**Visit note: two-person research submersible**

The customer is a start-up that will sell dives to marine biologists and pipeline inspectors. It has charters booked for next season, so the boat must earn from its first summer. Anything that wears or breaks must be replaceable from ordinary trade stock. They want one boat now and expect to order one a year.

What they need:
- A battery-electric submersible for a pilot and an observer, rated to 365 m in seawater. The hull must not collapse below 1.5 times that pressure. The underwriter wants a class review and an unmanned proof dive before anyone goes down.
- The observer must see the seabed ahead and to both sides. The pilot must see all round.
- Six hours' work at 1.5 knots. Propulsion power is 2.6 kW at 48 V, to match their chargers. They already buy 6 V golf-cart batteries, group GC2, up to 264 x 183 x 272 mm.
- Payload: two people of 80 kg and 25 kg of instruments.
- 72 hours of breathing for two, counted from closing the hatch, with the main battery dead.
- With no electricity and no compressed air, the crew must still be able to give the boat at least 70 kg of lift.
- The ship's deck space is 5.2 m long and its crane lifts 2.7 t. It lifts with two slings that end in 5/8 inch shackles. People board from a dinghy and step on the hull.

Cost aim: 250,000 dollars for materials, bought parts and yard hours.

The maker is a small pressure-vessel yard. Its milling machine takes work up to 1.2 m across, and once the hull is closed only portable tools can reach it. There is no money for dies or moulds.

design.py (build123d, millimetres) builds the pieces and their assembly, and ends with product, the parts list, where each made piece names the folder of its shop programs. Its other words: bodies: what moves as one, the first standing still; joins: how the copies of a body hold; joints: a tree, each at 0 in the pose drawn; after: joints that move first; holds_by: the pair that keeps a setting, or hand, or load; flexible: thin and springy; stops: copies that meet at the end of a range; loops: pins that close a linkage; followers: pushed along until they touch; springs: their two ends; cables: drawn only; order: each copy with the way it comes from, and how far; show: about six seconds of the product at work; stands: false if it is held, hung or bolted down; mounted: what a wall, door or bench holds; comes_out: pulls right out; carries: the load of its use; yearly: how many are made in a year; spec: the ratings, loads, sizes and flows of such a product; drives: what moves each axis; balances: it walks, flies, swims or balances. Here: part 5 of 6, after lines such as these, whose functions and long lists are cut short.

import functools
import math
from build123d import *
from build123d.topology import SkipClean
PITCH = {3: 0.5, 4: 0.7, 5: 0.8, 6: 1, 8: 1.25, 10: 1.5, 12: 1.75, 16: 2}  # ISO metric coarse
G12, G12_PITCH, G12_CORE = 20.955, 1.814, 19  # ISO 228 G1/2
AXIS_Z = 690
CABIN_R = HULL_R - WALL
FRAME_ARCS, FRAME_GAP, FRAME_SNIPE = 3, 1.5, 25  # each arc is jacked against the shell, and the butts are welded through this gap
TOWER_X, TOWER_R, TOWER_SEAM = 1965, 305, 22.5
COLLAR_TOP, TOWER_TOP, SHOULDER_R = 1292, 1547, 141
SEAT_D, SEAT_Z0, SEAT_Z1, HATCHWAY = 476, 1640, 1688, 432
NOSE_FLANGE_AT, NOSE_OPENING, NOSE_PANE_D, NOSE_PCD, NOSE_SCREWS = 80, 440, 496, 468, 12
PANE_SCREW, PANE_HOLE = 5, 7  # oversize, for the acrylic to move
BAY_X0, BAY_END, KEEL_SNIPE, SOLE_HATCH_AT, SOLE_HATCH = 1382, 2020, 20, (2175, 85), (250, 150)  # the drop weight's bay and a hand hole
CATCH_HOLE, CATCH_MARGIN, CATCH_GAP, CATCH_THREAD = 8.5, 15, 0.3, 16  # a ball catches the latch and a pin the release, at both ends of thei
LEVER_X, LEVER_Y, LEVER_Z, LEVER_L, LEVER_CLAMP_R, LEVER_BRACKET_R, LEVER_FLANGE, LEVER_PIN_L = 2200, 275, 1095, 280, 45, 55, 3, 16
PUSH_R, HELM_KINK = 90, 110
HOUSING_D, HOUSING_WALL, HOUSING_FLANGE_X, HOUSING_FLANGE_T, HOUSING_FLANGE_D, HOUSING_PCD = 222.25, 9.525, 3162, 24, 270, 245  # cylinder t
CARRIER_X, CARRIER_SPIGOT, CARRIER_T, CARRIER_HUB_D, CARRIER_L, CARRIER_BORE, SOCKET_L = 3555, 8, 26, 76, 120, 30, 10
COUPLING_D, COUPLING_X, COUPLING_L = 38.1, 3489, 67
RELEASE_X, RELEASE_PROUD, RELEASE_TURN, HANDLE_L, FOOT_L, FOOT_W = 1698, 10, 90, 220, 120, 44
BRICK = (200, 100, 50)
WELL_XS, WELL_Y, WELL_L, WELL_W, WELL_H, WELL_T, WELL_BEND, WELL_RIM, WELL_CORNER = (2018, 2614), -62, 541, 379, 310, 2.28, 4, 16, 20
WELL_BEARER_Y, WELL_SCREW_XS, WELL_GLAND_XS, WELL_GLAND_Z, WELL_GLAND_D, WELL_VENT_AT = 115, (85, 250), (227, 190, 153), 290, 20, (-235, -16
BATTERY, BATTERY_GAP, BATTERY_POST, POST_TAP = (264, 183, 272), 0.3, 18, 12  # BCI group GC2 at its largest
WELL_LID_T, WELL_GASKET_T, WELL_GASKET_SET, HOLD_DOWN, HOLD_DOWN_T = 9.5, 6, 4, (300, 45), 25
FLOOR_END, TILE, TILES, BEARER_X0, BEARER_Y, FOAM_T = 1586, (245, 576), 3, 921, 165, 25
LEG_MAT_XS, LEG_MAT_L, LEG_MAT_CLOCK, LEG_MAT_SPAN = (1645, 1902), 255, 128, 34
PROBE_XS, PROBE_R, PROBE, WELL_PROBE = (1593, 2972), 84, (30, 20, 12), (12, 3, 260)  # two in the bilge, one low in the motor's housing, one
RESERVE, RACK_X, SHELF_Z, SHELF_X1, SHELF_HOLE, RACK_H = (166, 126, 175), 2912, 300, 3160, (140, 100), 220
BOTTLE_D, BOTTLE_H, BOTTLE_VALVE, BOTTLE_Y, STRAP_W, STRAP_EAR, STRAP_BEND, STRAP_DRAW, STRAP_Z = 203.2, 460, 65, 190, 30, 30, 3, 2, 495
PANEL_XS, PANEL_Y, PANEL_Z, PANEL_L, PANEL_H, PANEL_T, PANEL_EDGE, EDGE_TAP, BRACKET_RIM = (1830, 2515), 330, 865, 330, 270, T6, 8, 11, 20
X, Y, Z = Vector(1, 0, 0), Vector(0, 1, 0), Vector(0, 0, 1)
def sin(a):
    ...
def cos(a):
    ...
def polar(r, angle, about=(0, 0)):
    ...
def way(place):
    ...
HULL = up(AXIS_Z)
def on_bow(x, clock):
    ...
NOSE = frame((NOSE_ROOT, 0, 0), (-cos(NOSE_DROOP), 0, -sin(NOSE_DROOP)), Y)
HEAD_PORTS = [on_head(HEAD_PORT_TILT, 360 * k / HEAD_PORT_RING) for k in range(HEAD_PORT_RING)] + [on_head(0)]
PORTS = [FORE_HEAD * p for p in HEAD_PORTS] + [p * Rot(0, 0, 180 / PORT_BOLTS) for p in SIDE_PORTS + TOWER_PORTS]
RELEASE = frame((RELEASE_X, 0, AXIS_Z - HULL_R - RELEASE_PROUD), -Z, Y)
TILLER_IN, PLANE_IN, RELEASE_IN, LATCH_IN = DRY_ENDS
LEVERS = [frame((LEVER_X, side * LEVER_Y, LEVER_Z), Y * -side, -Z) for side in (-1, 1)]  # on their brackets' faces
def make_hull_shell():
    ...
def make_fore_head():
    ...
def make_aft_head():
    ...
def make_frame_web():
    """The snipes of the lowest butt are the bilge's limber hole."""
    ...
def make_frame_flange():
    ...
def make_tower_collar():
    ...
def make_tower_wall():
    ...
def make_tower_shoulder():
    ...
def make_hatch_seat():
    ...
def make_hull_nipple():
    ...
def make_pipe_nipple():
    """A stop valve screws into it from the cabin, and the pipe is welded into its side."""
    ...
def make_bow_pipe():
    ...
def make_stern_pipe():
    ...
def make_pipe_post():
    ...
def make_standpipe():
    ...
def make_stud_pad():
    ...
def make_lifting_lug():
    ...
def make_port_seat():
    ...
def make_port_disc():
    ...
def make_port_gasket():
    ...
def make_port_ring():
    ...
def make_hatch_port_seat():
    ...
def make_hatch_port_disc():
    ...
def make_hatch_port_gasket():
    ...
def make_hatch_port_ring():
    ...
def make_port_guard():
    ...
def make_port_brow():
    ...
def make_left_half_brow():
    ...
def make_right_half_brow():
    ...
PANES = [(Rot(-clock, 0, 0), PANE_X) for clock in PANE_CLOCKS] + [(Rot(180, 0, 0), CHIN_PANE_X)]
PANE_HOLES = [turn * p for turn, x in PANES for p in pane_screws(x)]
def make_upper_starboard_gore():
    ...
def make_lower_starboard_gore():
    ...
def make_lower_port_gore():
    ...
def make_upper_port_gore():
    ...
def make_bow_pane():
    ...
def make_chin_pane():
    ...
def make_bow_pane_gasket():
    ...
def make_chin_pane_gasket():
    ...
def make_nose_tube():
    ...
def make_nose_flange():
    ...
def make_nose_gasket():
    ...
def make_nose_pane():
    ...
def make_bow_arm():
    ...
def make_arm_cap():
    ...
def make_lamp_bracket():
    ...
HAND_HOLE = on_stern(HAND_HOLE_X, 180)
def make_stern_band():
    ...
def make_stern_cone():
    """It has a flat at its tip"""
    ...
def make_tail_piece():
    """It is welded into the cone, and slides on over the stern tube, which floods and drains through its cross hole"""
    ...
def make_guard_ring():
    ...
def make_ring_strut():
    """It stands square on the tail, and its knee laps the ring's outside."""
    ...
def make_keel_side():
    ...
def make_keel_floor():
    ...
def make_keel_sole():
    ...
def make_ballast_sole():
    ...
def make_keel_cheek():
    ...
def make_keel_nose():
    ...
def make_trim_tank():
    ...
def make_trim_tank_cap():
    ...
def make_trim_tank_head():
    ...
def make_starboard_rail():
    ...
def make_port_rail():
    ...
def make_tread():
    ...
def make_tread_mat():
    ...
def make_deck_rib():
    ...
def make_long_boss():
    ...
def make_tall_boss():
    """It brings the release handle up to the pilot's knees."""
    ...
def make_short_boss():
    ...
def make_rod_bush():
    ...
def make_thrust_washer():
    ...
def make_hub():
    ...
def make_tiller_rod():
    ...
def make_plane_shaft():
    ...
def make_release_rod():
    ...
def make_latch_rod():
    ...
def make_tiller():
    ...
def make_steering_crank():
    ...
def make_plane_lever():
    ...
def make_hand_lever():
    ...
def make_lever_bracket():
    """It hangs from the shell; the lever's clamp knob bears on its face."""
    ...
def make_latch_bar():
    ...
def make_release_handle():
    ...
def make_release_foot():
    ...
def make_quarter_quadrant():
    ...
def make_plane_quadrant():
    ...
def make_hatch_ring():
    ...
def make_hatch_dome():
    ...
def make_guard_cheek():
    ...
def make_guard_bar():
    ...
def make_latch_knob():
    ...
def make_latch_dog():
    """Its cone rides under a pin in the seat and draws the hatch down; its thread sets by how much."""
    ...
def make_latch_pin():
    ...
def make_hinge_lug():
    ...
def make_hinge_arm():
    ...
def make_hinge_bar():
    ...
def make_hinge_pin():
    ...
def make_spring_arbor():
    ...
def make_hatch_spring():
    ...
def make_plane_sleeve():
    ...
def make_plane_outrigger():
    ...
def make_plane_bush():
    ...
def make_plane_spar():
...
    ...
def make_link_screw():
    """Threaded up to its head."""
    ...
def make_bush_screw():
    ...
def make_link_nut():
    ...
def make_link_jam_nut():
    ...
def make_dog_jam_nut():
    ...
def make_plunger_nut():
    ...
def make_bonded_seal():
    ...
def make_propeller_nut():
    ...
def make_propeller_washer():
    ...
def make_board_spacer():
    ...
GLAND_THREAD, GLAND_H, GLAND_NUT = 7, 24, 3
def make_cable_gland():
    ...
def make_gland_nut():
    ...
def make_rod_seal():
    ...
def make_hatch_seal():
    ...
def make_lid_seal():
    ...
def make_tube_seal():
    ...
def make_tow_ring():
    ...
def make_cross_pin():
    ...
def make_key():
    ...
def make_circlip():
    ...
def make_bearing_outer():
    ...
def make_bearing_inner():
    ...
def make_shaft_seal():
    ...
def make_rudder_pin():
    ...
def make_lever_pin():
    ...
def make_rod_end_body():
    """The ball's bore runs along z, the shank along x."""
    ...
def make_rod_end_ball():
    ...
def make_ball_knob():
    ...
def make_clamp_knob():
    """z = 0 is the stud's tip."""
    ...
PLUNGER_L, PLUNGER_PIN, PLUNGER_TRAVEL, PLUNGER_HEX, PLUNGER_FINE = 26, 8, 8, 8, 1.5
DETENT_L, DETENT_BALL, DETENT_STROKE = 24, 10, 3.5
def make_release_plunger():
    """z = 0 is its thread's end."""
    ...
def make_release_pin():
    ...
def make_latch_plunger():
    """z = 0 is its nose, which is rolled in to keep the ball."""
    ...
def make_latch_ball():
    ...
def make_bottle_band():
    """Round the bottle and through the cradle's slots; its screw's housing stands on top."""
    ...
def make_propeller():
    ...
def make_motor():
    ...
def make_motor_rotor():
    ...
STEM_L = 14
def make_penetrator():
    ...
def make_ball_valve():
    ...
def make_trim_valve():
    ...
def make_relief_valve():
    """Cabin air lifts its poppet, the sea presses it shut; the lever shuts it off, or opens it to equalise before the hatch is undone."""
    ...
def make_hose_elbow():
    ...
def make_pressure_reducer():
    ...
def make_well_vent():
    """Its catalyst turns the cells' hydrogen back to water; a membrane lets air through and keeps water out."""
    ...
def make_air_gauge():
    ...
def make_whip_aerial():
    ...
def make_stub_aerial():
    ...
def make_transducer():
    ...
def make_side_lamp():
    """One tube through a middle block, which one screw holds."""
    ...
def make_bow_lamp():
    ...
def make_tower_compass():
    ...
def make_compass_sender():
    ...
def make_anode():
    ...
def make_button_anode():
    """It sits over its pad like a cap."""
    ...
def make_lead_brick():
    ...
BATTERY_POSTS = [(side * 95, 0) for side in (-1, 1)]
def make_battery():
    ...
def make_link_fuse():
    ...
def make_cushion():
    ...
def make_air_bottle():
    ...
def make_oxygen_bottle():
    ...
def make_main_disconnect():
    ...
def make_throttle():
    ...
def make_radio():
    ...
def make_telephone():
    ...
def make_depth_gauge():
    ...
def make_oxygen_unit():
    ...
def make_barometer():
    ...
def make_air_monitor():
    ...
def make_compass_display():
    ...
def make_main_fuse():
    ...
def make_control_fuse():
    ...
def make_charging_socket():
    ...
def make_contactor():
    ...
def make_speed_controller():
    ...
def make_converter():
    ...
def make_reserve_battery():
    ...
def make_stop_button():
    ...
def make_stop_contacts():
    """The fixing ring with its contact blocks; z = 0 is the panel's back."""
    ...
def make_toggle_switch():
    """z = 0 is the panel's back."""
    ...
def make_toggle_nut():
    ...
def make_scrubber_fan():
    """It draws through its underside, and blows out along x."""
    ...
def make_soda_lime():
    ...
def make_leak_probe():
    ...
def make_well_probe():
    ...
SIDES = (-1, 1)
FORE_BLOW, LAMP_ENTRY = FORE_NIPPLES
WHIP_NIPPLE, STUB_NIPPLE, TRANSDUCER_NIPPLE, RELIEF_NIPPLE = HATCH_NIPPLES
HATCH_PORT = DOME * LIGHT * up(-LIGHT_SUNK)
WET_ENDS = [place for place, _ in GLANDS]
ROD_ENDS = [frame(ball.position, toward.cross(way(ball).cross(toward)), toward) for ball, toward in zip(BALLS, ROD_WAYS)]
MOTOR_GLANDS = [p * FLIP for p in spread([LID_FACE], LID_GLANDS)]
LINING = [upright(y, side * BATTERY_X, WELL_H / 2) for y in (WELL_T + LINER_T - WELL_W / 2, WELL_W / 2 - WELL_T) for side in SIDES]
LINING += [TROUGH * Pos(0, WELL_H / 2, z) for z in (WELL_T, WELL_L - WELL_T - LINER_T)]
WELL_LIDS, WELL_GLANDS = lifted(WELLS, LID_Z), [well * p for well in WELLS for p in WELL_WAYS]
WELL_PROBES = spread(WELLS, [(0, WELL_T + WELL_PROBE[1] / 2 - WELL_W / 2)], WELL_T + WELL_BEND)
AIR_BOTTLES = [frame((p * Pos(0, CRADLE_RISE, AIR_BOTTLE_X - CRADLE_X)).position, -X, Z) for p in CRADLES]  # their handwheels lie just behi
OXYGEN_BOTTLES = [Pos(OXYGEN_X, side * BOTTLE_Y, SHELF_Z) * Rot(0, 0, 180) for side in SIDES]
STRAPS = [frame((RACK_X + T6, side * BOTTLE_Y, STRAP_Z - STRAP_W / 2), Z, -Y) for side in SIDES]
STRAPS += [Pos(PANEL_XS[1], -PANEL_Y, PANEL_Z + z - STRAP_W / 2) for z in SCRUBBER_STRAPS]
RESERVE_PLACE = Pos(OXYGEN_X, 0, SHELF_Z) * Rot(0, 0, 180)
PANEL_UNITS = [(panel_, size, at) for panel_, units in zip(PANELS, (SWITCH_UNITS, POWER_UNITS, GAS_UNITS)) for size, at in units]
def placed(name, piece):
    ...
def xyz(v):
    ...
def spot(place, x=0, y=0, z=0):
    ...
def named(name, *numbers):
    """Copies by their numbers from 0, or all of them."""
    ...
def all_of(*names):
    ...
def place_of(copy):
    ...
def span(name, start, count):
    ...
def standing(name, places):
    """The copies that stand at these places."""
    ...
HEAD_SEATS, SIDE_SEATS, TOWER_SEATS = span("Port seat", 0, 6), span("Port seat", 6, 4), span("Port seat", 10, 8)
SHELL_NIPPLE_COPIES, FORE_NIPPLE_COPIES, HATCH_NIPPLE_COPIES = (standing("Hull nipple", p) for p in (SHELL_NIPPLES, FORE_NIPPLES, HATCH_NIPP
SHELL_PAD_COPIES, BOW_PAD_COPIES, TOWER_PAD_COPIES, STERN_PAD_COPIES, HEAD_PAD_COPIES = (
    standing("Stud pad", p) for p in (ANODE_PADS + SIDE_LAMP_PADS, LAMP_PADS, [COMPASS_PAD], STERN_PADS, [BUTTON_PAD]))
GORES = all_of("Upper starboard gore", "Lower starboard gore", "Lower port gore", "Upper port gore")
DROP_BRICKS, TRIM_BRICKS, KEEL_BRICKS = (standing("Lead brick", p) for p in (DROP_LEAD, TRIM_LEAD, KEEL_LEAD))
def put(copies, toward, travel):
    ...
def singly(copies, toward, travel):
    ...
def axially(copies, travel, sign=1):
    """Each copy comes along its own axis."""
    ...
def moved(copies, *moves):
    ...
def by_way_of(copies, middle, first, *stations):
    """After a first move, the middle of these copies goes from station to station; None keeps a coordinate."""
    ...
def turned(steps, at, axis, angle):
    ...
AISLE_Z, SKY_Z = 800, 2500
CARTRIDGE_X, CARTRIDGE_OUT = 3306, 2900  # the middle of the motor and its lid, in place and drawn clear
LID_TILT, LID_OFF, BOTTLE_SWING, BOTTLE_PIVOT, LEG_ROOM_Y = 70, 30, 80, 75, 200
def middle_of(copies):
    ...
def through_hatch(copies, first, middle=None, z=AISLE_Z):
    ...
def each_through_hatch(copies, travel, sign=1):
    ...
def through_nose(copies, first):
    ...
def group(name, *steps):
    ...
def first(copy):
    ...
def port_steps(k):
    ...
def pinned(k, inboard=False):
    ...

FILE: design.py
def welding():
    brackets = [step for k, copy in enumerate(named("Panel bracket")) for step in moved([copy], (0, -410 if k < 4 else 410, -175), X * 2000)]
    wells = [group(f"well {k + 1}", first(well), put(span("Well end", 2 * k, 2), Z, 400), put(named("Well rim", k), Z, 100)) for k, well in enumerate(named("Battery well"))]
    ballast = [step for c in KEEL_BRICKS for step in by_way_of([c], place_of(c).position, X * 0, (BAY_X0 + BRICK[0] / 2 + 10, None, None), (None, None, -200))]
    return [
        first("Hull shell-1"),
        *[singly(span(name, k * FRAME_ARCS, FRAME_ARCS), X * side, 1000) for k, side in enumerate(SIDES) for name in ("Frame web", "Frame flange")],
        brackets, *[moved([c], -Z * 300, X * 1000) for c in named("Lever bracket")],
        axially("Standpipe", 600, -1), axially(SIDE_SEATS + SHELL_NIPPLE_COPIES + named("Pipe nipple") + ["Long boss-2", "Tall boss-1"], 500),
        moved(["Plane quadrant-1"], -Y * 60, -X * 400), moved(["Quarter quadrant-1"], Z * 60, -X * 900),
        moved(named("Well bearer"), Z * 200, -X * 1500), *wells, moved(["@well 1"], Z * 340, X * 1600), put(["@well 2"], X, 700), put("Bottle cradle", X, 500),
        put("Floor bearer", -X, 800), group("trim tray", first("Trim tray-1"), put("Trim tray end", Z, 150)), put(["@trim tray"], -X, 700),
        group("fore", first("Fore head-1"), axially(HEAD_SEATS + FORE_NIPPLE_COPIES + HEAD_PAD_COPIES, 300)), put(["@fore"], -X, 400),
        # The housing is honed while it is open at both ends; the finished carrier is then welded in on a mandrel through both bores.
        group("aft", first("Aft head-1"), axially(["Long boss-1", "Motor housing-1"], 500), put("Housing flange", -X, 500), moved(["Tiller quadrant-1"], -Z * 40, -X * 300),
              put("Bottle shelf", -X, 400), put("Bottle rack", -X, 100), put("Bearing carrier", X, 200), put("Stern tube", X, 200)), put(["@aft"], X, 600),
        # The tower is welded up on the bench, and its seat is faced and grooved on the mill, before it goes onto the collar.
        group("tower", first("Tower wall-1"), put("Tower shoulder", Z, 200), put("Hatch seat", Z, 200), put("Latch pin", Z, 200),
              axially(TOWER_SEATS + all_of("Port brow", "Left half brow", "Right half brow") + TOWER_PAD_COPIES, 500)),
        put("Tower collar", Z, 600), put("Tread", Z, 600), put(["@tower"], Z, 600), axially(named("Port guard") + SHELL_PAD_COPIES, 500),
        put("Hinge lug", Z, 200), put(["Hinge bar-1"], -Y, 500), put("Lifting lug", Z, 200), put("Deck rib", Z, 60), put("Plane outrigger", Z, 200),
        put(named("Keel floor", 0, 2, 3), -Z, 400), singly("Keel side", -Z, 400), put("Ballast sole", -Z, 100), ballast, put(["Keel floor-2"] + named("Weight chock"), -Z, 400),
        group("trim", first("Trim tank-1"), put("Trim tank cap", X, 100), put("Trim tank head", -X, 100), put("Keel sole", -Z, 100)), put(["@trim"], -Z, 300),
        put("Keel nose", -Z, 400), put("Keel cheek", -Z, 400),
        put("Port rail", -Y, 400), put("Starboard rail", Y, 400),
        group("stern", first("Stern cone-1"), put(STERN_PAD_COPIES[:1], -Z, 100), moved(STERN_PAD_COPIES[1:], Z * 60, -X * 500), put("Stern band", -X, 100), put("Tail piece", X, 100)),
        put("Tube seal", X, 100), put(["@stern"], X, 1200),
        group("ring", first("Guard ring-1"), axially("Pivot boss", 100), put("Ring strut", -X, 200)), put(["@ring"], X, 300),
        group("bow", first(GORES[0]), put(GORES[1:2], -Z, 300), put(GORES[2:3], -Y, 300), put(GORES[3:], Z - Y, 300),
              *[moved([c], way(place_of(c)) * 60, X * 700) for c in BOW_PAD_COPIES],
              axially(all_of("Nose tube", "Nose flange"), 400), put("Tow ring", Z, 100), put("Lamp bracket", Z, 200), put("Bow arm", Z, 200), put("Arm cap", Z, 100)),
        put(["@bow"], -X, 600), put("Pipe post", Z, 100), moved(named("Bow pipe"), -X * 10, Z * 200), moved(named("Stern pipe"), X * 10, Z * 200),
    ]

def drive_line():
    def inboard(copies, x, out=2800):
        return by_way_of(copies, (x, 0, AXIS_Z), X * (out - x), (None, 0, AISLE_Z), (TOWER_X, 0, AISLE_Z), (TOWER_X, 0, SKY_Z))

    return [
        put("Stern bush", X, 400), put("Bush screw", Z, 300),
        *[inboard([c], SEAL_X) for c in named("Shaft seal", 1, 0) + named("Seal backing")],
        put("Propeller shaft", X, 1200),
        *[inboard(named("Bearing outer", k) + named("Bearing inner", k), BEARING_X) for k in (1, 0)],
        inboard(["Circlip-1"], BEARING_X),
        by_way_of(["Key-2"], place_of("Key-2").position, Z * 10, (2800, 0, None), (None, 0, AISLE_Z), (TOWER_X, 0, AISLE_Z), (TOWER_X, 0, SKY_Z)),
        inboard(["Motor stool-1"], CARRIER_X - 35), inboard(named("Stool screw"), CARRIER_X), inboard(["Shaft coupling-1"], COUPLING_X + COUPLING_L / 2),
        # Motor and lid are built and wired on the bench, and go in as one cartridge.
        group("lid", first("Housing lid-1"), put(standing("Penetrator", MOTOR_GLANDS), -X, 100), put(["Leak probe-3"], X, 100), put("Lid seal", X, 100)),
        group("motor", [{"put": ["Motor-1", "Motor rotor-1"]}], singly("Cooling ring", X, 350), put(["Key-1"], Z, 120), put(["@lid"], -X, 100),
              put("Bonded seal", -X, 100), put(named("Lid screw")[len(HOUSING_HOLES):], -X, 100)),
        inboard(["@motor"], CARTRIDGE_X, CARTRIDGE_OUT), inboard(named("Lid screw")[:len(HOUSING_HOLES)], HOUSING_FLANGE_X),
        moved(["Key-3"], Z * 20, X * 400), *[put(name, X, 500) for name in ("Propeller", "Propeller washer", "Propeller nut")],
    ]


def cabin_outfit():
    def upright_in(copies, first_move, middle=None, x=None):
        return by_way_of(copies, middle or middle_of(copies), first_move, (x, None, None), (None, None, AISLE_Z), (None, 0, None), (TOWER_X, 0, None), (TOWER_X, 0, SKY_Z))

    def oxygen_in(k):
        bottle, strap = OXYGEN_BOTTLES[k], STRAPS[k]
        return (by_way_of(named("Oxygen bottle", k), spot(bottle, z=BOTTLE_H / 2), Z * 235, (RACK_X - STRAP_R, None, None), (None, 0, 825), (TOWER_X, 0, None), (TOWER_X, 0, SKY_Z))
                + by_way_of(named("Strap", k), spot(strap, 0, STRAP_R), Z * 400, (2800, strap.position.Y / 2, None), (TOWER_X, 0, None), (TOWER_X, 0, SKY_Z))
                + [step for c in span("Strap screw", 2 * k, 2) for step in by_way_of([c], place_of(c).position, X * 12, (None, None, 880), (2560, 0, None), (TOWER_X, 0, None), (TOWER_X, 0, SKY_Z))])

    def air_in(k):
        """It comes down the tower aslant, and is swung into its cradle beneath the panel's bracket."""
        pivot, axis = spot(AIR_BOTTLES[k], BOTTLE_PIVOT), Vector(2 * SIDES[k], 4, SIDES[k])
        middle, lean = (v.rotate(Axis((0, 0, 0), axis), BOTTLE_SWING) for v in (spot(AIR_BOTTLES[k], z=BOTTLE_H / 2) - pivot, -X))
        hatch = Vector(TOWER_X, 0, SEAT_Z0 - BOTTLE_H / 5) - Vector(lean.X, lean.Y) * BOTTLE_H / 5
        steps = by_way_of(named("Air bottle", k), pivot + middle, Vector(-50, 0, 50), (None, 0, AISLE_Z), (TOWER_X, 0, None), (None, None, COLLAR_TOP + 100), tuple(hatch), tuple(hatch + lean * BOTTLE_H / 2), (None, None, SKY_Z))
        return turned(steps, pivot, axis, BOTTLE_SWING) + [{"put": span("Bottle band", 2 * k, 2), "in_place": "threaded"}]

    def well_in(k):
        """The lid is too long for the cabin's height and too wide for the latch's pins, so it comes in aslant."""
        well, edge = WELLS[k], spot(WELL_LIDS[k], -LID_SIZE[0] / 2, 0, WELL_LID_T)
        slope = well.x_axis.direction * cos(LID_TILT) + Z * sin(LID_TILT)
        under = (TOWER_X + math.copysign(LID_OFF, slope.X), 0, COLLAR_TOP if k else None)
        return [step for run in (
            *[through_hatch([c], Z * 330) for c in span("Well liner", k * len(LINING), len(LINING))], through_hatch(named("Well probe", k), Z * 330, spot(WELL_PROBES[k], z=WELL_PROBE[2] / 2)),
            *[by_way_of([c], spot(place_of(c), z=BATTERY[2] / 2), Z * 345, (None, 0, None), (TOWER_X, 0, None), (TOWER_X, 0, SKY_Z)) for c in span("Battery", 4 * k, 4)],
            through_hatch(named("Link fuse", k), Z * 60), through_hatch(span("Post screw", 2 * k, 2), Z * 60),
            *[upright_in([c], way(place_of(c)) * (WELL_RIM + 9)) for j in range(3) for c in named("Cable gland", 3 * k + j) + named("Gland nut", 3 * k + j)],
            group(f"lid {k + 1}", first(f"Well lid-{k + 1}"), put(named("Well gasket", k) + span("Hold down", 2 * k, 2), -Z, 100)),
            turned(by_way_of([f"@lid {k + 1}"], edge + slope * LID_SIZE[0], Z * 5, *([(TOWER_X + 170, None, None)] * k), under, (None, None, SEAT_Z0 - 20), tuple(Vector(under[0], 0, SEAT_Z0 - 20) + slope * 800)), edge, -well.y_axis.direction, LID_TILT),
            each_through_hatch(span("Well screw", k * len(WELL_HOLES), len(WELL_HOLES)) + named("Well vent", k), 30),
        ) for step in run]

    def plank_in(copy):
        """On edge, beside the pilot's well."""
        edge = spot(place_of(copy), 0, TILE[1] / 2, FOAM_T)
        return turned(by_way_of([copy], edge + Z * TILE[1] / 2, Z * 50, (None, LEG_ROOM_Y, None), (TOWER_X, None, None), (None, None, 1000), (None, 0, None), (None, None, SKY_Z)), edge, -X, 90)

    return [
        upright_in(["Leak probe-1"], Vector(-30, 0, 20)), upright_in(["Leak probe-2"], Vector(30, 0, 20)),
        upright_in(named("Reserve battery"), Z * 230, spot(RESERVE_PLACE, z=RESERVE[2] / 2), RACK_X - 150), upright_in(named("Unit screw", -2, -1), Z * 230, x=RACK_X - 150),
        *map(oxygen_in, range(2)), *map(air_in, range(2)), *map(well_in, (1, 0)),
        each_through_hatch(named("Ball valve")[2:], 30),
        *[upright_in([c], Z * 130) for c in TRIM_BRICKS],
        *[by_way_of([c], spot(place_of(c), *polar(CABIN_R - FOAM_T, LEG_MAT_SPAN / 2), LEG_MAT_L / 2), Vector(0, 0, 60), (PANEL_XS[0], None, None), (None, None, AISLE_Z), (TOWER_X, 0, None), (TOWER_X, 0, SKY_Z)) for c in named("Leg mat")],
        *[plank_in(c) + upright_in(span("Floor screw", 2 * k, 2), Z * 130, x=TILE_XS[1]) for k, c in enumerate(named("Floor tile"))], *map(plank_in, named("Floor mat")),
    ]


def panel_steps():
    def on_face(names, panel_):
        return [put([c], way(panel_), 150) for c in names]

    def screws_of(panel_):
        return [copy for k, (on, _, _) in enumerate(PANEL_UNITS) if on is panel_ for copy in span("Unit screw", 2 * k, 2)]

    def hung(k, name, off_centre=Vector()):
        return through_hatch([f"@{name}"], way(PANELS[k]) * 60, spot(PANELS[k], z=30) + off_centre) + through_hatch(span("Panel screw", 4 * k, 4), way(PANELS[k]) * 150)

    return [
        group("scrubbing", first("Scrubber plate-1"),
              group("scrubber", first("Scrubber canister-1"), put("Scrubber grid", -Z, 50), put("Soda lime", Z, 250), put("Scrubber lid", Z, 50), put("Scrubber fan", Z, 50), put("Fan screw", Z, 60)),
              put(["@scrubber"], Y, 100), put(span("Strap", 2, 2), Y, 300), put(span("Strap screw", 4, 4), Y, 300)), hung(3, "scrubbing", Y * 70 - Z * 65),
        group("manifold", first("Air manifold-1"), axially(all_of("Air gauge", "Pressure reducer"), 100)),
        group("gas", first("Gas panel-1"), *on_face(["Depth gauge-2", "@manifold"] + all_of("Oxygen unit", "Barometer", "Air monitor"), GAS), put(screws_of(GAS) + named("Manifold screw"), Y, 150),
              *on_face(named("Ball valve", 0, 1) + named("Trim valve"), GAS)), hung(2, "gas", X * 20), each_through_hatch("Bottle selector", 20),
        group("power", first("Power plate-1"), *on_face(all_of("Main fuse", "Control fuse", "Charging socket", "Contactor", "Speed controller", "Converter"), POWER), put(screws_of(POWER), -Y, 150),
              *[put(name, -Y, 150) for name in ("Board spacer", "Alarm board", "Board screw")]), hung(1, "power"),
        group("switches", first("Switch panel-1"), *on_face(all_of("Main disconnect", "Throttle", "Radio", "Telephone", "Compass display", "Stop button") + ["Depth gauge-1"], SWITCHES),
              put(screws_of(SWITCHES), -Y, 150), put("Stop contacts", Y, 100), put("Toggle switch", Y, 100), put("Toggle nut", -Y, 100)), hung(0, "switches"),
    ]


def packing(end):
    return [copy for name in ("Rod bush", "Rod seal", "Thrust washer") for copy in named(name, end)]


def rod_with_ends(name, k):
    """Rod k of the steering link, the helm rod and the plane rod, with its two rod ends set to length."""
    return group(name.lower(), first(f"{name}-1"), *[axially(named("Link jam nut", end), 100, -1) + put(rod_end(end), -ROD_ENDS[end].x_axis.direction, 100) for end in (2 * k, 2 * k + 1)])


def rod_end(k):
    return named("Rod end body", k) + named("Rod end ball", k)


def ball_bolt(k):
    return [copy for name in ("Link screw", "Link spacer", "Rod end ball", "Link nut") for copy in named(name, k)]


def hand_lever(k):
    return [copy for name in ("Hand lever", "Lever bush", "Ball knob", "Knob screw") for copy in named(name, k)] + named("Clamp knob", (2, 0)[k])


def controls():
    def packed(k):
        """Gland k: its wet end from outside, its dry end through the hatch."""
        return [step for c in packing(k) for step in moved([c], way(WET_ENDS[k]) * 30, -Z * 300 if k == 2 else Z * 300)] + each_through_hatch(packing(k + 4), 60)

    def rod_in(name, k, balls):
        """The push rods are too long for the hatch, and pass through the middle port in the bow."""
        fore, aft = sorted((ball.position for ball in balls), key=lambda p: p.X)
        port, off = PORTS[len(HEAD_PORTS) - 1].position, way(balls[1]) * 40
        return (each_through_hatch(named("Link spacer", 2 * k + 1), 45) + rod_with_ends(name, k)
                + by_way_of([f"@{name.lower()}"], fore, off, (None, 0, None), (port.X + 150, None, None), (None, None, AXIS_Z), tuple(port + (fore - aft) * 2))
                + each_through_hatch(named("Link nut", 2 * k + 1), 28))

    def lever_in(k):
        lever, bush, ball, screw, knob = hand_lever(k)
        bolt, spacer, _, nut = ball_bolt(2 * k + 2)
        inward = way(LEVERS[k])

        def to_aisle(copies, middle, first_move, x=None):
            return by_way_of(copies, middle, first_move, (x, None, None), (None, None, middle.Z - 90), (None, 0, AISLE_Z), (TOWER_X, 0, None), (TOWER_X, 0, SKY_Z))

        return (group(f"hand lever {k + 1}", first(lever), put([bush, screw], -inward, 60), put([ball, knob], inward, 80))
                + to_aisle([f"@hand lever {k + 1}"], spot(LEVERS[k], LEVER_L / 2, 0, 25), inward * 20)
                + to_aisle(named("Lever pin", k), LEVERS[k].position, inward * 34, LEVER_X + 50)
                + to_aisle([spacer], place_of(spacer).position, X * 50 * SIDES[k]) + to_aisle([bolt], place_of(bolt).position, inward * 60)
                + to_aisle([nut], place_of(nut).position, inward * -24, LEVER_X + 50 * SIDES[k]))

    return [
        # steering
        packed(0),
        group("tiller", first("Tiller-1"), put(["Hub-2"], -Z, 60), put(["Stop screw-1"], -Z, 60), put(["Link screw-4"], Z, 60)), through_hatch(["@tiller"], -Z * 40, spot(TILLER_IN, PUSH_R / 2, 0, 20), 950),
        group("crank", first("Tiller rod-1"), put("Steering crank", Z, 100), put(["Hub-1"], Z, 100), pinned(0), put(["Link screw-1"], -Z, 100)), put(["@crank"], Z, 400), pinned(1, True),
        axially("Pivot bush", 100),
        group("rudder", first("Rudder-1"), put("Rudder knuckle", Y, 100), put("Rudder horn", Y, 100), put("Rudder hoop", -Y, 100), put(["Link screw-2"], -Z, 100)), put(["@rudder"], Y, 500),
        *[moved([c], way(place_of(c)) * 45, Y * 25, X * 600) for c in named("Rudder pin")],
        put(named("Link spacer", 0, 1), Z, 200), rod_with_ends("Steering link", 0), put(["@steering link"], Z, 400), put(named("Link nut", 0, 1), Z, 300),
        # dive plane
        packed(1), put("Plane bush", Y, 100), put(["Hub-3"], Z, 200),
        group("plane", first("Plane shaft-1"), put("Plane sleeve", Y, 600), put("Plane spar", Z, 100), put("Dive plane", Z, 100), put("Plane screw", Z, 100)), put(["@plane"], Y, 500), axially(["Cross pin-3"], 300, -1),
        group("lever", first("Plane lever-1"), put(["Hub-4", "Stop screw-2"], -Y, 60), put(["Link screw-6"], Y, 60)), through_hatch(["@lever"], -Y * 60, spot(PLANE_IN, PUSH_R / 2, 0, 20)), pinned(3, True),
        # hand levers and push rods
        rod_in("Helm rod", 1, HELM_BALLS), lever_in(0), rod_in("Plane rod", 2, PLANE_BALLS), lever_in(1),
        # drop weight
        packed(2),
        group("release", first("Release rod-1"), put(["Hub-5"], -Z, 200), pinned(4), put("Release foot", -Z, 100), put(["Hub-7"], -Z, 100), pinned(6)),
        group("weight", first("Weight tray-1"), put("Tray end", Z, 200), put("Tray bridge", Z, 100), singly(DROP_BRICKS, Z, 200), turned(put(["@release"], Z, 100), RELEASE.position, Z, RELEASE_TURN)),
        put(["@weight"], -Z, 700),
        group("handle", first("Release handle-1"), put(["Hub-6"], Z, 60), put(["Stop screw-3", "Plunger nut-1"], Z, 80), put(all_of("Release plunger", "Release pin"), Z, 80)),
        through_hatch(["@handle"], Z * 100, RELEASE_IN.position), pinned(5, True),
        through_hatch("Cushion", Z * 100),
    ]


def hatch_steps():
    return [
        # The port's seat is welded from both sides before the ring covers its forward edge.
        group("hatch", first("Hatch dome-1"), axially(all_of("Hatch port seat") + HATCH_NIPPLE_COPIES + named("Short boss"), 200), put("Hatch ring", -Z, 100), put(["Quarter quadrant-2"], -Z, 100),
              put("Guard cheek", Z, 100), put("Hinge arm", Z, 150), put(["Hinge bar-2"], -Y, 400),
              axially(all_of("Hatch port gasket", "Hatch port disc", "Hatch port ring"), 200), put("Hatch port screw", way(HATCH_PORT), 200),
              put("Guard bar", -X, 100), axially("Guard screw", 300), axially(packing(3) + packing(7), 150),
              group("knob", first("Latch rod-1"), put("Latch knob", Z, 100), pinned(8)), put(["@knob"], Z, 300),
              group("dog", first("Latch bar-1"), put(["Hub-8"], -Z, 100), put("Latch dog", Z, 100), put("Dog jam nut", -Z, 100), put(all_of("Latch plunger", "Latch ball"), -Z, 100)),
              put(["@dog"], -Z, 100), pinned(7), put(["Stop screw-4"], -Z, 100),
              axially(all_of("Whip aerial", "Stub aerial", "Transducer") + ["Clamp knob-2"], 200), moved(["Relief valve-1"], way(RELIEF_NIPPLE) * -16, -Z * 200)),
        put("Hatch seal", Z, 200), put(["@hatch"], Z, 400),
        group("spring", first("Spring arbor-1"), put("Hatch spring", Y, 200)), moved(["@spring"], X * 120, Z * 300),
        put("Hinge pin", -Y, 500), put(named("Cross pin", 9, 10), Z, 300),
    ]


def outside_outfit():
    panes = [named(name + " gasket", k) + named(name, k) for name, k in (("Bow pane", 0), ("Bow pane", 1), ("Bow pane", 2), ("Chin pane", 0))]
    return [
        through_nose(["Penetrator-1"], way(LAMP_ENTRY) * 30), *[through_nose([c], way(place_of(c)) * 40) for c in named("Bow lamp")],
        *[moved([c], way(turn * on_bow(x, 0)) * 120, -X * 900) for copies, (turn, x) in zip(panes, PANES) for c in copies],
        axially(span("Pane screw", 0, len(PANE_HOLES)), 300),
        axially(all_of("Nose gasket", "Nose pane"), 400), put(span("Pane screw", len(PANE_HOLES), NOSE_SCREWS), way(NOSE), 400),
        axially(named("Penetrator", 1, 2, 3) + all_of("Side lamp", "Lamp screw", "Compass sender", "Sender screw", "Button anode") + named("Anode")[:-1] + named("Anode screw")[:-1], 300),
        *[by_way_of([c], place_of(c).position, way(place_of(c)) * 60, tuple(spot(HULL * HAND_HOLE, 60, 0, -45)), tuple(spot(HULL * HAND_HOLE, 60, 0, 300))) for c in named("Anode", -1) + named("Anode screw", -1)],
        *[by_way_of([c], place_of(c).position, way(place_of(c)) * 16, (None, None, 70), (None, SOLE_HATCH_AT[1], None), (SOLE_HATCH_AT[0], None, None), (None, None, -200)) for c in named("Hose elbow")],
        moved(["Tower compass-1"], -X * 100, Z * 600), put("Tread mat", Z, 700),
    ]


def order():
    ports = [port_steps(k) for k in range(len(PORTS))]
    middle = ports.pop(len(HEAD_PORTS) - 1)
    return [step for run in welding() + ports + drive_line() + cabin_outfit() + panel_steps() + controls() + [middle] + hatch_steps() + outside_outfit() for step in run]


# ---------------------------------------------------------------- materials

YELLOW, DARK, PALE = "#d98a26 paint", "#2b2d30 paint", "#d9d6c8 paint"
PLATE, STEEL, STAINLESS, ALLOY = "structural steel S355", "mild steel S235", "stainless steel 316", "aluminium 5052-H32"


def made(material, finish, *names, **more):
    return {name: {"folder": name.lower().replace(" ", "_"), "material": material, "finish": finish, **more} for name in names}


def standard(size, *names):
    return {name: {"bought": size, "material": "stainless steel A4", "finish": "stainless steel"} for name in names}


def thread(male, d, start, end, pitch=None):
    return {"male": male, "d": d, "pitch": pitch or PITCH[d], "from": xyz(start), "to": xyz(end)}


def bought(what, material, finish, grams, *threads):
    return {"bought": what, "material": material, "finish": finish, "grams": grams, **({"threads": list(threads)} if threads else {})}


G12_STEM, M8_STEM = thread(True, G12, -Z * STEM_L, Z * 0, G12_PITCH), thread(True, 8, -Z * 10, Z * 0)
MOTOR, ROD_END_M12 = "permanent-magnet DC motor 48 V 2.6 kW, 1000 rpm, 25 N m, with NC winding thermostat 120 C", "marine stainless rod end, M12 inside thread, PTFE lined"
STOP_BUTTON = "splash-proof mushroom stop switch, 22 mm, latching, NC 48 V DC 6 A"
INDEX_PLUNGER, BALL_PLUNGER = "index plunger M16x1.5, pin 8, travel 8, with rest position, stainless", "ball plunger M16 x 24, slot, stainless, 50 to 110 N"


if __name__ == "__main__":
    assembly = Compound(children=[
        *placed("Hull shell", make_hull_shell()),  # Hull shell
        *placed("Fore head", make_fore_head()),  # Fore head
        *placed("Aft head", make_aft_head()),  # Aft head
        *placed("Frame web", make_frame_web()),  # Frame web
        *placed("Frame flange", make_frame_flange()),  # Frame flange
        *placed("Tower collar", make_tower_collar()),  # Tower collar
        *placed("Tower wall", make_tower_wall()),  # Tower wall
        *placed("Tower shoulder", make_tower_shoulder()),  # Tower shoulder
        *placed("Hatch seat", make_hatch_seat()),  # Hatch seat
        *placed("Hull nipple", make_hull_nipple()),  # Hull nipple
        *placed("Pipe nipple", make_pipe_nipple()),  # Pipe nipple
        *placed("Bow pipe", make_bow_pipe()),  # Bow pipe
        *placed("Stern pipe", make_stern_pipe()),  # Stern pipe
        *placed("Pipe post", make_pipe_post()),  # Pipe post
        *placed("Standpipe", make_standpipe()),  # Standpipe
        *placed("Stud pad", make_stud_pad()),  # Stud pad
        *placed("Lifting lug", make_lifting_lug()),  # Lifting lug
        *placed("Port seat", make_port_seat()),  # Port seat
        *placed("Port gasket", make_port_gasket()),  # Port gasket
        *placed("Port disc", make_port_disc()),  # Port disc
        *placed("Port ring", make_port_ring()),  # Port ring
        *placed("Port screw", make_port_screw()),  # Port screw
        *placed("Port guard", make_port_guard()),  # Port guard
        *placed("Port brow", make_port_brow()),  # Port brow
        *placed("Left half brow", make_left_half_brow()),  # Left half brow
        *placed("Right half brow", make_right_half_brow()),  # Right half brow
        *placed("Upper starboard gore", make_upper_starboard_gore()),  # Upper starboard gore
        *placed("Lower starboard gore", make_lower_starboard_gore()),  # Lower starboard gore
        *placed("Lower port gore", make_lower_port_gore()),  # Lower port gore
        *placed("Upper port gore", make_upper_port_gore()),  # Upper port gore
        *placed("Nose tube", make_nose_tube()),  # Nose tube
        *placed("Nose flange", make_nose_flange()),  # Nose flange
        *placed("Nose gasket", make_nose_gasket()),  # Nose gasket
        *placed("Nose pane", make_nose_pane()),  # Nose pane
        *placed("Bow pane gasket", make_bow_pane_gasket()),  # Bow pane gasket
        *placed("Bow pane", make_bow_pane()),  # Bow pane
        *placed("Chin pane gasket", make_chin_pane_gasket()),  # Chin pane gasket
        *placed("Chin pane", make_chin_pane()),  # Chin pane
        *placed("Pane screw", make_pane_screw()),  # Pane screw
        *placed("Tow ring", make_tow_ring()),  # Tow ring
        *placed("Lamp bracket", make_lamp_bracket()),  # Lamp bracket
        *placed("Bow arm", make_bow_arm()),  # Bow arm
        *placed("Arm cap", make_arm_cap()),  # Arm cap
        *placed("Stern band", make_stern_band()),  # Stern band
        *placed("Stern cone", make_stern_cone()),  # Stern cone
        *placed("Tail piece", make_tail_piece()),  # Tail piece
        *placed("Guard ring", make_guard_ring()),  # Guard ring
        *placed("Ring strut", make_ring_strut()),  # Ring strut
        *placed("Keel side", make_keel_side()),  # Keel side
        *placed("Keel floor", make_keel_floor()),  # Keel floor
        *placed("Keel sole", make_keel_sole()),  # Keel sole
        *placed("Ballast sole", make_ballast_sole()),  # Ballast sole
        *placed("Keel cheek", make_keel_cheek()),  # Keel cheek
        *placed("Keel nose", make_keel_nose()),  # Keel nose
        *placed("Trim tank", make_trim_tank()),  # Trim tank
        *placed("Trim tank cap", make_trim_tank_cap()),  # Trim tank cap
        *placed("Trim tank head", make_trim_tank_head()),  # Trim tank head
        *placed("Hose elbow", make_hose_elbow()),  # Hose elbow
        *placed("Port rail", make_port_rail()),  # Port rail
        *placed("Starboard rail", make_starboard_rail()),  # Starboard rail
        *placed("Tread", make_tread()),  # Tread
        *placed("Tread mat", make_tread_mat()),  # Tread mat
        *placed("Deck rib", make_deck_rib()),  # Deck rib
        *placed("Long boss", make_long_boss()),  # Long boss
        *placed("Tall boss", make_tall_boss()),  # Tall boss
        *placed("Short boss", make_short_boss()),  # Short boss
        *placed("Rod bush", make_rod_bush()),  # Rod bush
        *placed("Rod seal", make_rod_seal()),  # Rod seal
        *placed("Thrust washer", make_thrust_washer()),  # Thrust washer
        *placed("Hub", make_hub()),  # Hub
        *placed("Cross pin", make_cross_pin()),  # Cross pin
        *placed("Tiller quadrant", make_tiller_quadrant()),  # Tiller quadrant
        *placed("Plane quadrant", make_plane_quadrant()),  # Plane quadrant
        *placed("Quarter quadrant", make_quarter_quadrant()),  # Quarter quadrant
        *placed("Stop screw", make_stop_screw()),  # Stop screw
        *placed("Clamp knob", make_clamp_knob()),  # Clamp knob
        *placed("Lever bracket", make_lever_bracket()),  # Lever bracket
        *placed("Hand lever", make_hand_lever()),  # Hand lever
        *placed("Lever bush", make_lever_bush()),  # Lever bush
        *placed("Lever pin", make_lever_pin()),  # Lever pin
        *placed("Ball knob", make_ball_knob()),  # Ball knob
        *placed("Knob screw", make_knob_screw()),  # Knob screw
        *placed("Hatch ring", make_hatch_ring()),  # Hatch ring
        *placed("Hatch dome", make_hatch_dome()),  # Hatch dome
        *placed("Hatch seal", make_hatch_seal()),  # Hatch seal
        *placed("Hatch port seat", make_hatch_port_seat()),  # Hatch port seat
        *placed("Hatch port gasket", make_hatch_port_gasket()),  # Hatch port gasket
        *placed("Hatch port disc", make_hatch_port_disc()),  # Hatch port disc
        *placed("Hatch port ring", make_hatch_port_ring()),  # Hatch port ring
        *placed("Hatch port screw", make_hatch_port_screw()),  # Hatch port screw
        *placed("Guard cheek", make_guard_cheek()),  # Guard cheek
        *placed("Guard bar", make_guard_bar()),  # Guard bar
        *placed("Guard screw", make_guard_screw()),  # Guard screw
        *placed("Hinge lug", make_hinge_lug()),  # Hinge lug
        *placed("Hinge arm", make_hinge_arm()),  # Hinge arm
        *placed("Hinge bar", make_hinge_bar()),  # Hinge bar
        *placed("Hinge pin", make_hinge_pin()),  # Hinge pin
        *placed("Spring arbor", make_spring_arbor()),  # Spring arbor
        *placed("Hatch spring", make_hatch_spring()),  # Hatch spring
        *placed("Latch rod", make_latch_rod()),  # Latch rod
        *placed("Latch knob", make_latch_knob()),  # Latch knob
        *placed("Latch bar", make_latch_bar()),  # Latch bar
        *placed("Latch dog", make_latch_dog()),  # Latch dog
        *placed("Dog jam nut", make_dog_jam_nut()),  # Dog jam nut
        *placed("Latch plunger", make_latch_plunger()),  # Latch plunger
        *placed("Latch ball", make_latch_ball()),  # Latch ball
        *placed("Latch pin", make_latch_pin()),  # Latch pin
        *placed("Plane shaft", make_plane_shaft()),  # Plane shaft
        *placed("Plane lever", make_plane_lever()),  # Plane lever
        *placed("Plane rod", make_plane_rod()),  # Plane rod
        *placed("Plane outrigger", make_plane_outrigger()),  # Plane outrigger
        *placed("Plane bush", make_plane_bush()),  # Plane bush
        *placed("Plane sleeve", make_plane_sleeve()),  # Plane sleeve
        *placed("Plane spar", make_plane_spar()),  # Plane spar
        *placed("Dive plane", make_dive_plane()),  # Dive plane
        *placed("Plane screw", make_pane_screw()),  # Plane screw
        *placed("Tiller rod", make_tiller_rod()),  # Tiller rod
        *placed("Tiller", make_tiller()),  # Tiller
        *placed("Steering crank", make_steering_crank()),  # Steering crank
        *placed("Steering link", make_steering_link()),  # Steering link
        *placed("Helm rod", make_helm_rod()),  # Helm rod
        *placed("Rod end body", make_rod_end_body()),  # Rod end body
        *placed("Rod end ball", make_rod_end_ball()),  # Rod end ball
        *placed("Link jam nut", make_link_jam_nut()),  # Link jam nut
        *placed("Link spacer", make_link_spacer()),  # Link spacer
        *placed("Link screw", make_link_screw()),  # Link screw
        *placed("Link nut", make_link_nut()),  # Link nut
        *placed("Rudder", make_rudder()),  # Rudder
        *placed("Rudder hoop", make_rudder_hoop()),  # Rudder hoop
        *placed("Rudder knuckle", make_rudder_knuckle()),  # Rudder knuckle
        *placed("Rudder horn", make_rudder_horn()),  # Rudder horn
        *placed("Pivot boss", make_pivot_boss()),  # Pivot boss
        *placed("Pivot bush", make_pivot_bush()),  # Pivot bush
        *placed("Rudder pin", make_rudder_pin()),  # Rudder pin
        *placed("Motor housing", make_motor_housing()),  # Motor housing
        *placed("Housing flange", make_housing_flange()),  # Housing flange
        *placed("Housing lid", make_housing_lid()),  # Housing lid
        *placed("Lid seal", make_lid_seal()),  # Lid seal
        *placed("Lid screw", make_lid_screw()),  # Lid screw
        *placed("Bonded seal", make_bonded_seal()),  # Bonded seal
        *placed("Motor", make_motor()),  # Motor
        *placed("Motor rotor", make_motor_rotor()),  # Motor rotor
        *placed("Cooling ring", make_cooling_ring()),  # Cooling ring
        *placed("Motor stool", make_motor_stool()),  # Motor stool
        *placed("Stool screw", make_stool_screw()),  # Stool screw
        *placed("Bearing carrier", make_bearing_carrier()),  # Bearing carrier
        *placed("Bearing outer", make_bearing_outer()),  # Bearing outer
        *placed("Bearing inner", make_bearing_inner()),  # Bearing inner
        *placed("Circlip", make_circlip()),  # Circlip
        *placed("Seal backing", make_seal_backing()),  # Seal backing
        *placed("Shaft seal", make_shaft_seal()),  # Shaft seal
        *placed("Shaft coupling", make_shaft_coupling()),  # Shaft coupling
        *placed("Key", make_key()),  # Key
        *placed("Stern tube", make_stern_tube()),  # Stern tube
        *placed("Tube seal", make_tube_seal()),  # Tube seal
        *placed("Stern bush", make_stern_bush()),  # Stern bush
        *placed("Bush screw", make_bush_screw()),  # Bush screw
        *placed("Propeller shaft", make_propeller_shaft()),  # Propeller shaft
        *placed("Propeller", make_propeller()),  # Propeller
        *placed("Propeller washer", make_propeller_washer()),  # Propeller washer
        *placed("Propeller nut", make_propeller_nut()),  # Propeller nut
        *placed("Release rod", make_release_rod()),  # Release rod
        *placed("Release handle", make_release_handle()),  # Release handle
        *placed("Release plunger", make_release_plunger()),  # Release plunger
        *placed("Release pin", make_release_pin()),  # Release pin
        *placed("Plunger nut", make_plunger_nut()),  # Plunger nut
        *placed("Release foot", make_release_foot()),  # Release foot
        *placed("Weight tray", make_weight_tray()),  # Weight tray
        *placed("Tray end", make_tray_end()),  # Tray end
        *placed("Tray bridge", make_tray_bridge()),  # Tray bridge
        *placed("Weight chock", make_weight_chock()),  # Weight chock
        *placed("Lead brick", make_lead_brick()),  # Lead brick
        *placed("Trim tray", make_trim_tray()),  # Trim tray
        *placed("Trim tray end", make_trim_tray_end()),  # Trim tray end

        *placed("Battery well", make_battery_well()),  # Battery well
        *placed("Well end", make_well_end()),  # Well end
        *placed("Well rim", make_well_rim()),  # Well rim
        *placed("Well bearer", make_well_bearer()),  # Well bearer
        *placed("Cable gland", make_cable_gland()),  # Cable gland
        *placed("Gland nut", make_gland_nut()),  # Gland nut
        *placed("Well liner", make_well_liner()),  # Well liner
        *placed("Well probe", make_well_probe()),  # Well probe
        *placed("Battery", make_battery()),  # Battery
        *placed("Link fuse", make_link_fuse()),  # Link fuse
        *placed("Post screw", make_post_screw()),  # Post screw
        *placed("Well lid", make_well_lid()),  # Well lid
        *placed("Well gasket", make_well_gasket()),  # Well gasket
        *placed("Hold down", make_hold_down()),  # Hold down
        *placed("Well screw", make_well_screw()),  # Well screw
        *placed("Well vent", make_well_vent()),  # Well vent
        *placed("Cushion", make_cushion()),  # Cushion
        *placed("Floor bearer", make_floor_bearer()),  # Floor bearer
        *placed("Floor tile", make_floor_tile()),  # Floor tile
        *placed("Floor mat", make_floor_mat()),  # Floor mat
        *placed("Floor screw", make_plate_screw()),  # Floor screw
        *placed("Leg mat", make_leg_mat()),  # Leg mat
        *placed("Leak probe", make_leak_probe()),  # Leak probe
        *placed("Bottle cradle", make_bottle_cradle()),  # Bottle cradle
        *placed("Bottle band", make_bottle_band()),  # Bottle band
        *placed("Bottle shelf", make_bottle_shelf()),  # Bottle shelf
        *placed("Bottle rack", make_bottle_rack()),  # Bottle rack
        *placed("Air bottle", make_air_bottle()),  # Air bottle
        *placed("Oxygen bottle", make_oxygen_bottle()),  # Oxygen bottle
        *placed("Strap", make_strap()),  # Strap
        *placed("Strap screw", make_strap_screw()),  # Strap screw
        *placed("Panel bracket", make_panel_bracket()),  # Panel bracket
        *placed("Switch panel", make_switch_panel()),  # Switch panel
        *placed("Power plate", make_power_plate()),  # Power plate
        *placed("Gas panel", make_gas_panel()),  # Gas panel
        *placed("Scrubber plate", make_scrubber_plate()),  # Scrubber plate
        *placed("Panel screw", make_plate_screw()),  # Panel screw
        *placed("Main disconnect", make_main_disconnect()),  # Main disconnect
        *placed("Throttle", make_throttle()),  # Throttle
        *placed("Radio", make_radio()),  # Radio
        *placed("Telephone", make_telephone()),  # Telephone
        *placed("Depth gauge", make_depth_gauge()),  # Depth gauge
        *placed("Main fuse", make_main_fuse()),  # Main fuse
        *placed("Control fuse", make_control_fuse()),  # Control fuse
        *placed("Charging socket", make_charging_socket()),  # Charging socket
        *placed("Contactor", make_contactor()),  # Contactor
        *placed("Speed controller", make_speed_controller()),  # Speed controller
        *placed("Converter", make_converter()),  # Converter
        *placed("Oxygen unit", make_oxygen_unit()),  # Oxygen unit
        *placed("Barometer", make_barometer()),  # Barometer
        *placed("Air monitor", make_air_monitor()),  # Air monitor
        *placed("Compass display", make_compass_display()),  # Compass display
        *placed("Reserve battery", make_reserve_battery()),  # Reserve battery
        *placed("Unit screw", make_unit_screw()),  # Unit screw
        *placed("Stop button", make_stop_button()),  # Stop button
        *placed("Stop contacts", make_stop_contacts()),  # Stop contacts
        *placed("Toggle switch", make_toggle_switch()),  # Toggle switch
        *placed("Toggle nut", make_toggle_nut()),  # Toggle nut
        *placed("Alarm board", make_alarm_board()),  # Alarm board
        *placed("Board spacer", make_board_spacer()),  # Board spacer
        *placed("Board screw", make_board_screw()),  # Board screw
        *placed("Penetrator", make_penetrator()),  # Penetrator
        *placed("Side lamp", make_side_lamp()),  # Side lamp
        *placed("Lamp screw", make_anode_screw()),  # Lamp screw
        *placed("Bow lamp", make_bow_lamp()),  # Bow lamp
        *placed("Transducer", make_transducer()),  # Transducer
        *placed("Whip aerial", make_whip_aerial()),  # Whip aerial
        *placed("Stub aerial", make_stub_aerial()),  # Stub aerial
        *placed("Tower compass", make_tower_compass()),  # Tower compass
        *placed("Compass sender", make_compass_sender()),  # Compass sender
        *placed("Sender screw", make_unit_screw()),  # Sender screw
        *placed("Anode", make_anode()),  # Anode
        *placed("Button anode", make_button_anode()),  # Button anode
        *placed("Anode screw", make_anode_screw()),  # Anode screw
        *placed("Air manifold", make_air_manifold()),  # Air manifold
        *placed("Manifold screw", make_manifold_screw()),  # Manifold screw
        *placed("Trim valve", make_trim_valve()),  # Trim valve
        *placed("Ball valve", make_ball_valve()),  # Ball valve
        *placed("Relief valve", make_relief_valve()),  # Relief valve
        *placed("Air gauge", make_air_gauge()),  # Air gauge
        *placed("Pressure reducer", make_pressure_reducer()),  # Pressure reducer
        *placed("Bottle selector", make_trim_valve()),  # Bottle selector
        *placed("Scrubber canister", make_scrubber_canister()),  # Scrubber canister
        *placed("Scrubber grid", make_scrubber_grid()),  # Scrubber grid
        *placed("Soda lime", make_soda_lime()),  # Soda lime
        *placed("Scrubber lid", make_scrubber_lid()),  # Scrubber lid
        *placed("Scrubber fan", make_scrubber_fan()),  # Scrubber fan
        *placed("Fan screw", make_fan_screw()),  # Fan screw
    ])

product = {
    "name": "Two-person research submersible",
    "yearly": 1,
    "pieces": {
        **made(PLATE, YELLOW, "Hull shell", "Fore head", "Aft head", "Tower collar", "Tower wall", "Tower shoulder", "Hatch dome", inside=PALE),
        **made(PLATE, PALE, "Frame web", "Frame flange", "Housing flange"),
        **made(PLATE, YELLOW, "Hatch seat", "Hatch ring", "Port seat", "Hatch port seat", "Lifting lug", "Motor housing", "Trim tank", "Trim tank cap", "Trim tank head"),
        **made(STAINLESS, YELLOW, "Tail piece", "Pipe nipple", "Bow pipe", "Stern pipe"),
        **made(STEEL, YELLOW, "Upper starboard gore", "Lower starboard gore", "Lower port gore", "Upper port gore", "Nose tube", inside=DARK),
        **made(STEEL, YELLOW, "Stud pad", "Port guard", "Port brow", "Left half brow", "Right half brow", "Lamp bracket", "Stern band", "Stern cone", "Guard ring", "Ring strut", "Pipe post",
               "Keel side", "Keel floor", "Keel sole", "Ballast sole", "Tread", "Deck rib", "Guard cheek", "Guard bar", "Hinge lug", "Hinge arm", "Hinge bar", "Rudder", "Rudder hoop", "Rudder knuckle", "Rudder horn", "Pivot boss",
               "Weight tray", "Tray end", "Tray bridge", "Weight chock", "Plane outrigger"),
        **made(STEEL, DARK, "Nose flange", "Bow arm", "Arm cap", "Keel cheek", "Keel nose"),
        **made(STEEL, "#55585e paint", "Port rail", "Starboard rail"),
        **made(STEEL, PALE, "Trim tray", "Trim tray end", "Battery well", "Well end", "Well rim", "Well bearer", "Floor bearer", "Bottle shelf", "Bottle rack", "Bottle cradle", "Panel bracket", "Lever bracket"),
        **made(STAINLESS, "stainless steel", "Hull nipple", "Standpipe", "Long boss", "Tall boss", "Short boss", "Hub", "Tiller quadrant", "Plane quadrant", "Quarter quadrant", "Hatch port ring", "Hinge pin",
               "Latch rod", "Latch bar", "Latch pin", "Plane shaft", "Plane lever", "Plane spar", "Tiller rod", "Tiller", "Steering crank", "Steering link", "Link spacer",
               "Hand lever", "Helm rod", "Plane rod", "Plane sleeve", "Bearing carrier", "Stern tube",
               "Seal backing", "Shaft coupling", "Propeller shaft", "Release rod", "Release handle", "Release foot", "Strap"),
        **made("phosphor bronze", "bronze", "Rod bush", "Latch dog"),
        **made("aluminium 6061-T6", "black anodised aluminium", "Port ring", "Latch knob"),
        **made("aluminium 6061-T6", "aluminium", "Motor stool", "Cooling ring", "Housing lid"),
        **made(ALLOY, "aluminium", "Floor tile"),
        **made(ALLOY, "black anodised aluminium", "Switch panel", "Power plate", "Gas panel", "Scrubber plate"),
        **made("brass C360", "brass", "Air manifold"),
        **made("stainless spring steel 301", "stainless steel", "Hatch spring"),
        **made("acrylic", "clear", "Port disc", "Hatch port disc", "Nose pane", "Bow pane", "Chin pane", "Dive plane", "Scrubber canister", "Scrubber grid", "Scrubber lid"),
        **made("acetal (POM)", "black plastic", "Thrust washer", "Spring arbor", "Pivot bush", "Stern bush", "Lever bush", "Plane bush"),
        **made("ABS", "grey plastic", "Well lid"),
        **made("rubber CR", "black rubber", "Port gasket", "Hatch port gasket", "Nose gasket", "Bow pane gasket", "Chin pane gasket", "Tread mat", "Hold down"),
        **made("foam", "#2f3d55 foam", "Floor mat", "Leg mat", "Well liner", "Well gasket"),  # closed-cell
        **made("FR4", "green", "Alarm board"),
        # Screws that pass through acrylic go in with silicone, which seals those of the bow panes and does not craze it; the others without a lock nut are set in thread locker.
        **standard("ISO7380 M8x50", "Port screw"),
        **standard("ISO7380 M6x45", "Hatch port screw"),
        **standard("ISO7380 M6x16", "Guard screw"),
        **{name: bought("flanged button screw M5 x 16, ISO 7380-2, A4", STAINLESS, "stainless steel", 3.4, thread(True, PANE_SCREW, Z * 0, -Z * 16)) for name in ("Pane screw", "Plane screw")},
        **standard("ISO7380 M6x10", "Strap screw"),
        "Well screw": bought("flanged button screw M6 x 20, ISO 7380-2, A4", STAINLESS, "stainless steel", 5.8, thread(True, 6, Z * 0, -Z * 20)),
        **standard("ISO7380 M5x12", "Floor screw", "Panel screw"),
        **standard("ISO4762 M3x16", "Board screw"),
        **standard("ISO4762 M4x45", "Fan screw"),
        **standard("ISO4762 M5x10", "Unit screw", "Sender screw"),
        **standard("ISO4762 M5x50", "Manifold screw"),
        **standard("ISO4762 M6x20", "Stool screw"),
        **standard("ISO4762 M8x12", "Post screw"),
        **standard("ISO4762 M8x16", "Anode screw", "Lamp screw"),
        **standard("ISO4762 M8x40", "Lid screw"),
        **standard("ISO4762 M10x20", "Stop screw"),
        **standard("ISO4762 M10x25", "Knob screw"),
        **standard("ISO4017 M12x55", "Link screw"),
        **standard("ISO4026 M6x10", "Bush screw"),
        **standard("ISO4035 M10", "Dog jam nut"),
        **standard("ISO4035 M12", "Link jam nut"),
        **standard("ISO4035 M16x1.5", "Plunger nut"),
        **standard("ISO7040 M12", "Link nut"),
        **standard("ISO7040 M16", "Propeller nut"),
        **standard("ISO7089 M16", "Propeller washer"),
        "Rod seal": {"bought": "ORING 22x3"},
        "Hatch seal": {"bought": "ORING 450x5.3"},  # 50 Shore: the latch starts the squeeze, the sea finishes it
        "Lid seal": {"bought": "ORING 203x5.3"},
        "Tube seal": {"bought": "ORING 45x2"},
        "Bearing outer": {"bought": "BEARING 6204"},
        "Bearing inner": {"bought": "BEARING 6204"},
        "Shaft seal": bought("high-pressure rotary shaft seal 25 x 40 x 10, 60 bar", "rubber FKM", "black rubber", 16),
        "Bonded seal": bought("bonded seal M8, 8.7 x 14 x 1, nitrile, 400 bar", STAINLESS, "stainless steel", 0.6),
        "Cross pin": bought("slotted spring pin ISO 8752 8 x 40, heavy duty, stainless", "stainless spring steel", "stainless steel", 9.5),
        "Key": bought("parallel key DIN6885 A 6 x 6 x 20, stainless", STAINLESS, "stainless steel", 5.3),
        "Circlip": {**bought("shaft circlip DIN 471 20 x 1.2, groove 19 x 1.3", "spring steel", "blackened spring steel", 1.3), "flexible": True},
        "Tow ring": bought("welded round ring 6 x 24", STEEL, DARK, 21),
        "Rudder pin": bought("shoulder screw 12 x 20, M10, ISO 7379, A4", STAINLESS, "stainless steel", 40, thread(True, 10, -Z * 3, -Z * 16)),
        "Lever pin": bought("shoulder screw 12 x 16, M10, ISO 7379, A4", STAINLESS, "stainless steel", 36, thread(True, 10, -Z * 3, -Z * 16)),
        "Rod end body": bought(ROD_END_M12, STAINLESS, "stainless steel", 81, thread(False, 12, X * ROD_END_H, X * (ROD_END_H - ROD_END_TAP))),
        "Rod end ball": bought(ROD_END_M12, STAINLESS, "chrome", 26),
        "Ball knob": bought("ball knob DIN 319 C40, M10, black", "phenolic plastic", "polished black plastic", 44, thread(False, 10, Z * 0, Z * 18)),
        "Clamp knob": bought("marine star grip DIN 6336, 50 across, stainless stud M10 x 20", "stainless steel", "black plastic", 55, thread(True, 10, Z * 0, Z * 20)),
        "Release plunger": bought(INDEX_PLUNGER, "stainless steel", "stainless steel", 35, thread(True, CATCH_THREAD, Z * 0, Z * (PLUNGER_L - 1), PLUNGER_FINE)),
        "Release pin": bought(INDEX_PLUNGER, "stainless steel", "red plastic", 35),
        "Latch plunger": bought(BALL_PLUNGER, "stainless steel", "stainless steel", 29, thread(True, CATCH_THREAD, -Z * DETENT_L, Z * 0)),
        "Latch ball": bought(BALL_PLUNGER, "hardened stainless steel", "stainless steel", 4),
        "Bottle band": {**bought("stainless worm-drive band clamp, 19 wide, for 200 to 230", "stainless steel", "stainless steel", 110), "flexible": True},
        "Cable gland": bought("brass cable gland M20 x 1.5, IP68, for cable of 6 to 12", "brass", "nickel plated", 36, thread(True, WELL_GLAND_D, -Z * GLAND_THREAD, Z * 0, 1.5)),
        "Gland nut": bought("brass lock nut M20 x 1.5", "brass", "nickel plated", 5, thread(False, WELL_GLAND_D, Z * 0, Z * GLAND_NUT, 1.5)),
        "Board spacer": bought("round spacer M3 x 10, bore 3.2, outside 6, nylon", "pa6", "natural white nylon", 0.2),
        "Motor": bought(MOTOR, "steel", "dark grey paint", 36000, *(thread(False, 8, (x, y, 0), (x, y, 20)) for x, y in MOTOR_HOLES)),
        "Motor rotor": bought(MOTOR, "steel", "bright steel", 320),
        "Propeller": bought("marine propeller 14 x 8 inch, three blades, bore 20 with keyway", "bronze", "bronze", 2600),
        "Lead brick": bought("coated lead brick 200 x 100 x 50", "lead", "dark grey metal", 11300),
        "Anode": bought("bolt-on zinc anode 0.8 kg", "zinc", "zinc", 820),
        "Button anode": bought("bolt-on round zinc anode 0.45 kg", "zinc", "dark grey metal", 450),
        "Battery": bought("sealed lead-acid battery 6 V 220 Ah with lifting strap, BCI group GC2", "PP", "dark grey plastic", 29000,
                          *(thread(False, 8, (x, y, BATTERY[2] + BATTERY_POST), (x, y, BATTERY[2] + BATTERY_POST - POST_TAP)) for x, y in BATTERY_POSTS)),
        "Link fuse": bought("sealed battery link fuse 160 A 80 V, M8 eyes", "copper", "black plastic", 150),
        "Well vent": bought("hydrogen catalyst vent for a battery box, splash-proof, G1/2 with seal", "PP", "white plastic", 60, G12_STEM),
        "Reserve battery": bought("sealed lead-acid battery pack 12 V 30 Ah with its own 5 A fuse, terminal hood and mounting foot", "ABS", "dark grey plastic", 9500),
        "Main disconnect": bought("battery disconnect switch 48 V 250 A with terminal hood", "PA6", "red plastic", 280),
        "Main fuse": bought("fuse 125 A 80 V in a covered holder", "PA6", "black plastic", 130),
        "Control fuse": bought("fuse 10 A 80 V in a covered holder", "PA6", "black plastic", 60),
        "Charging socket": bought("shrouded charging socket 48 V with its own 20 A fuse and terminal hood", "PA6", "black plastic", 110),
        "Contactor": bought("sealed DC contactor 150 A, coil 48 V 4 W, with terminal hood", "PA6", "black plastic", 430),
        "Speed controller": bought("reversing DC speed controller 48 V 120 A with terminal hood", "aluminium", "black anodised aluminium", 1300),
        "Throttle": bought("throttle potentiometer 5 k, centre off, in a case", "ABS", "black plastic", 120),
        "Converter": bought("DC converter 48 V to 13.8 V 20 A, fused, with terminal hood", "aluminium", "aluminium", 450),
        "Radio": bought("marine VHF radio and beacon receiver 12 V 25 W", "ABS", "dark grey plastic", 700),
        "Telephone": bought("underwater telephone 12 V 5 W", "aluminium", "dark grey paint", 800),
        "Transducer": bought("telephone transducer 27 kHz, G1/2 stem, 60 bar", "bronze", "black rubber", 450, G12_STEM),
        "Stop button": bought(STOP_BUTTON, "pa6", "red plastic", 28, thread(True, STOP_D, -Z * 16, -Z * 0.5, 1.5)),
        "Stop contacts": bought(STOP_BUTTON, "pa6", "grey plastic", 32, thread(False, STOP_D, Z * 0, Z * 10, 1.5)),
        "Toggle switch": bought("toggle breaker M12, on-off, 10 A", "brass", "nickel plated", 26, thread(True, TOGGLE_D, Z * 0.5, Z * 12, 1)),
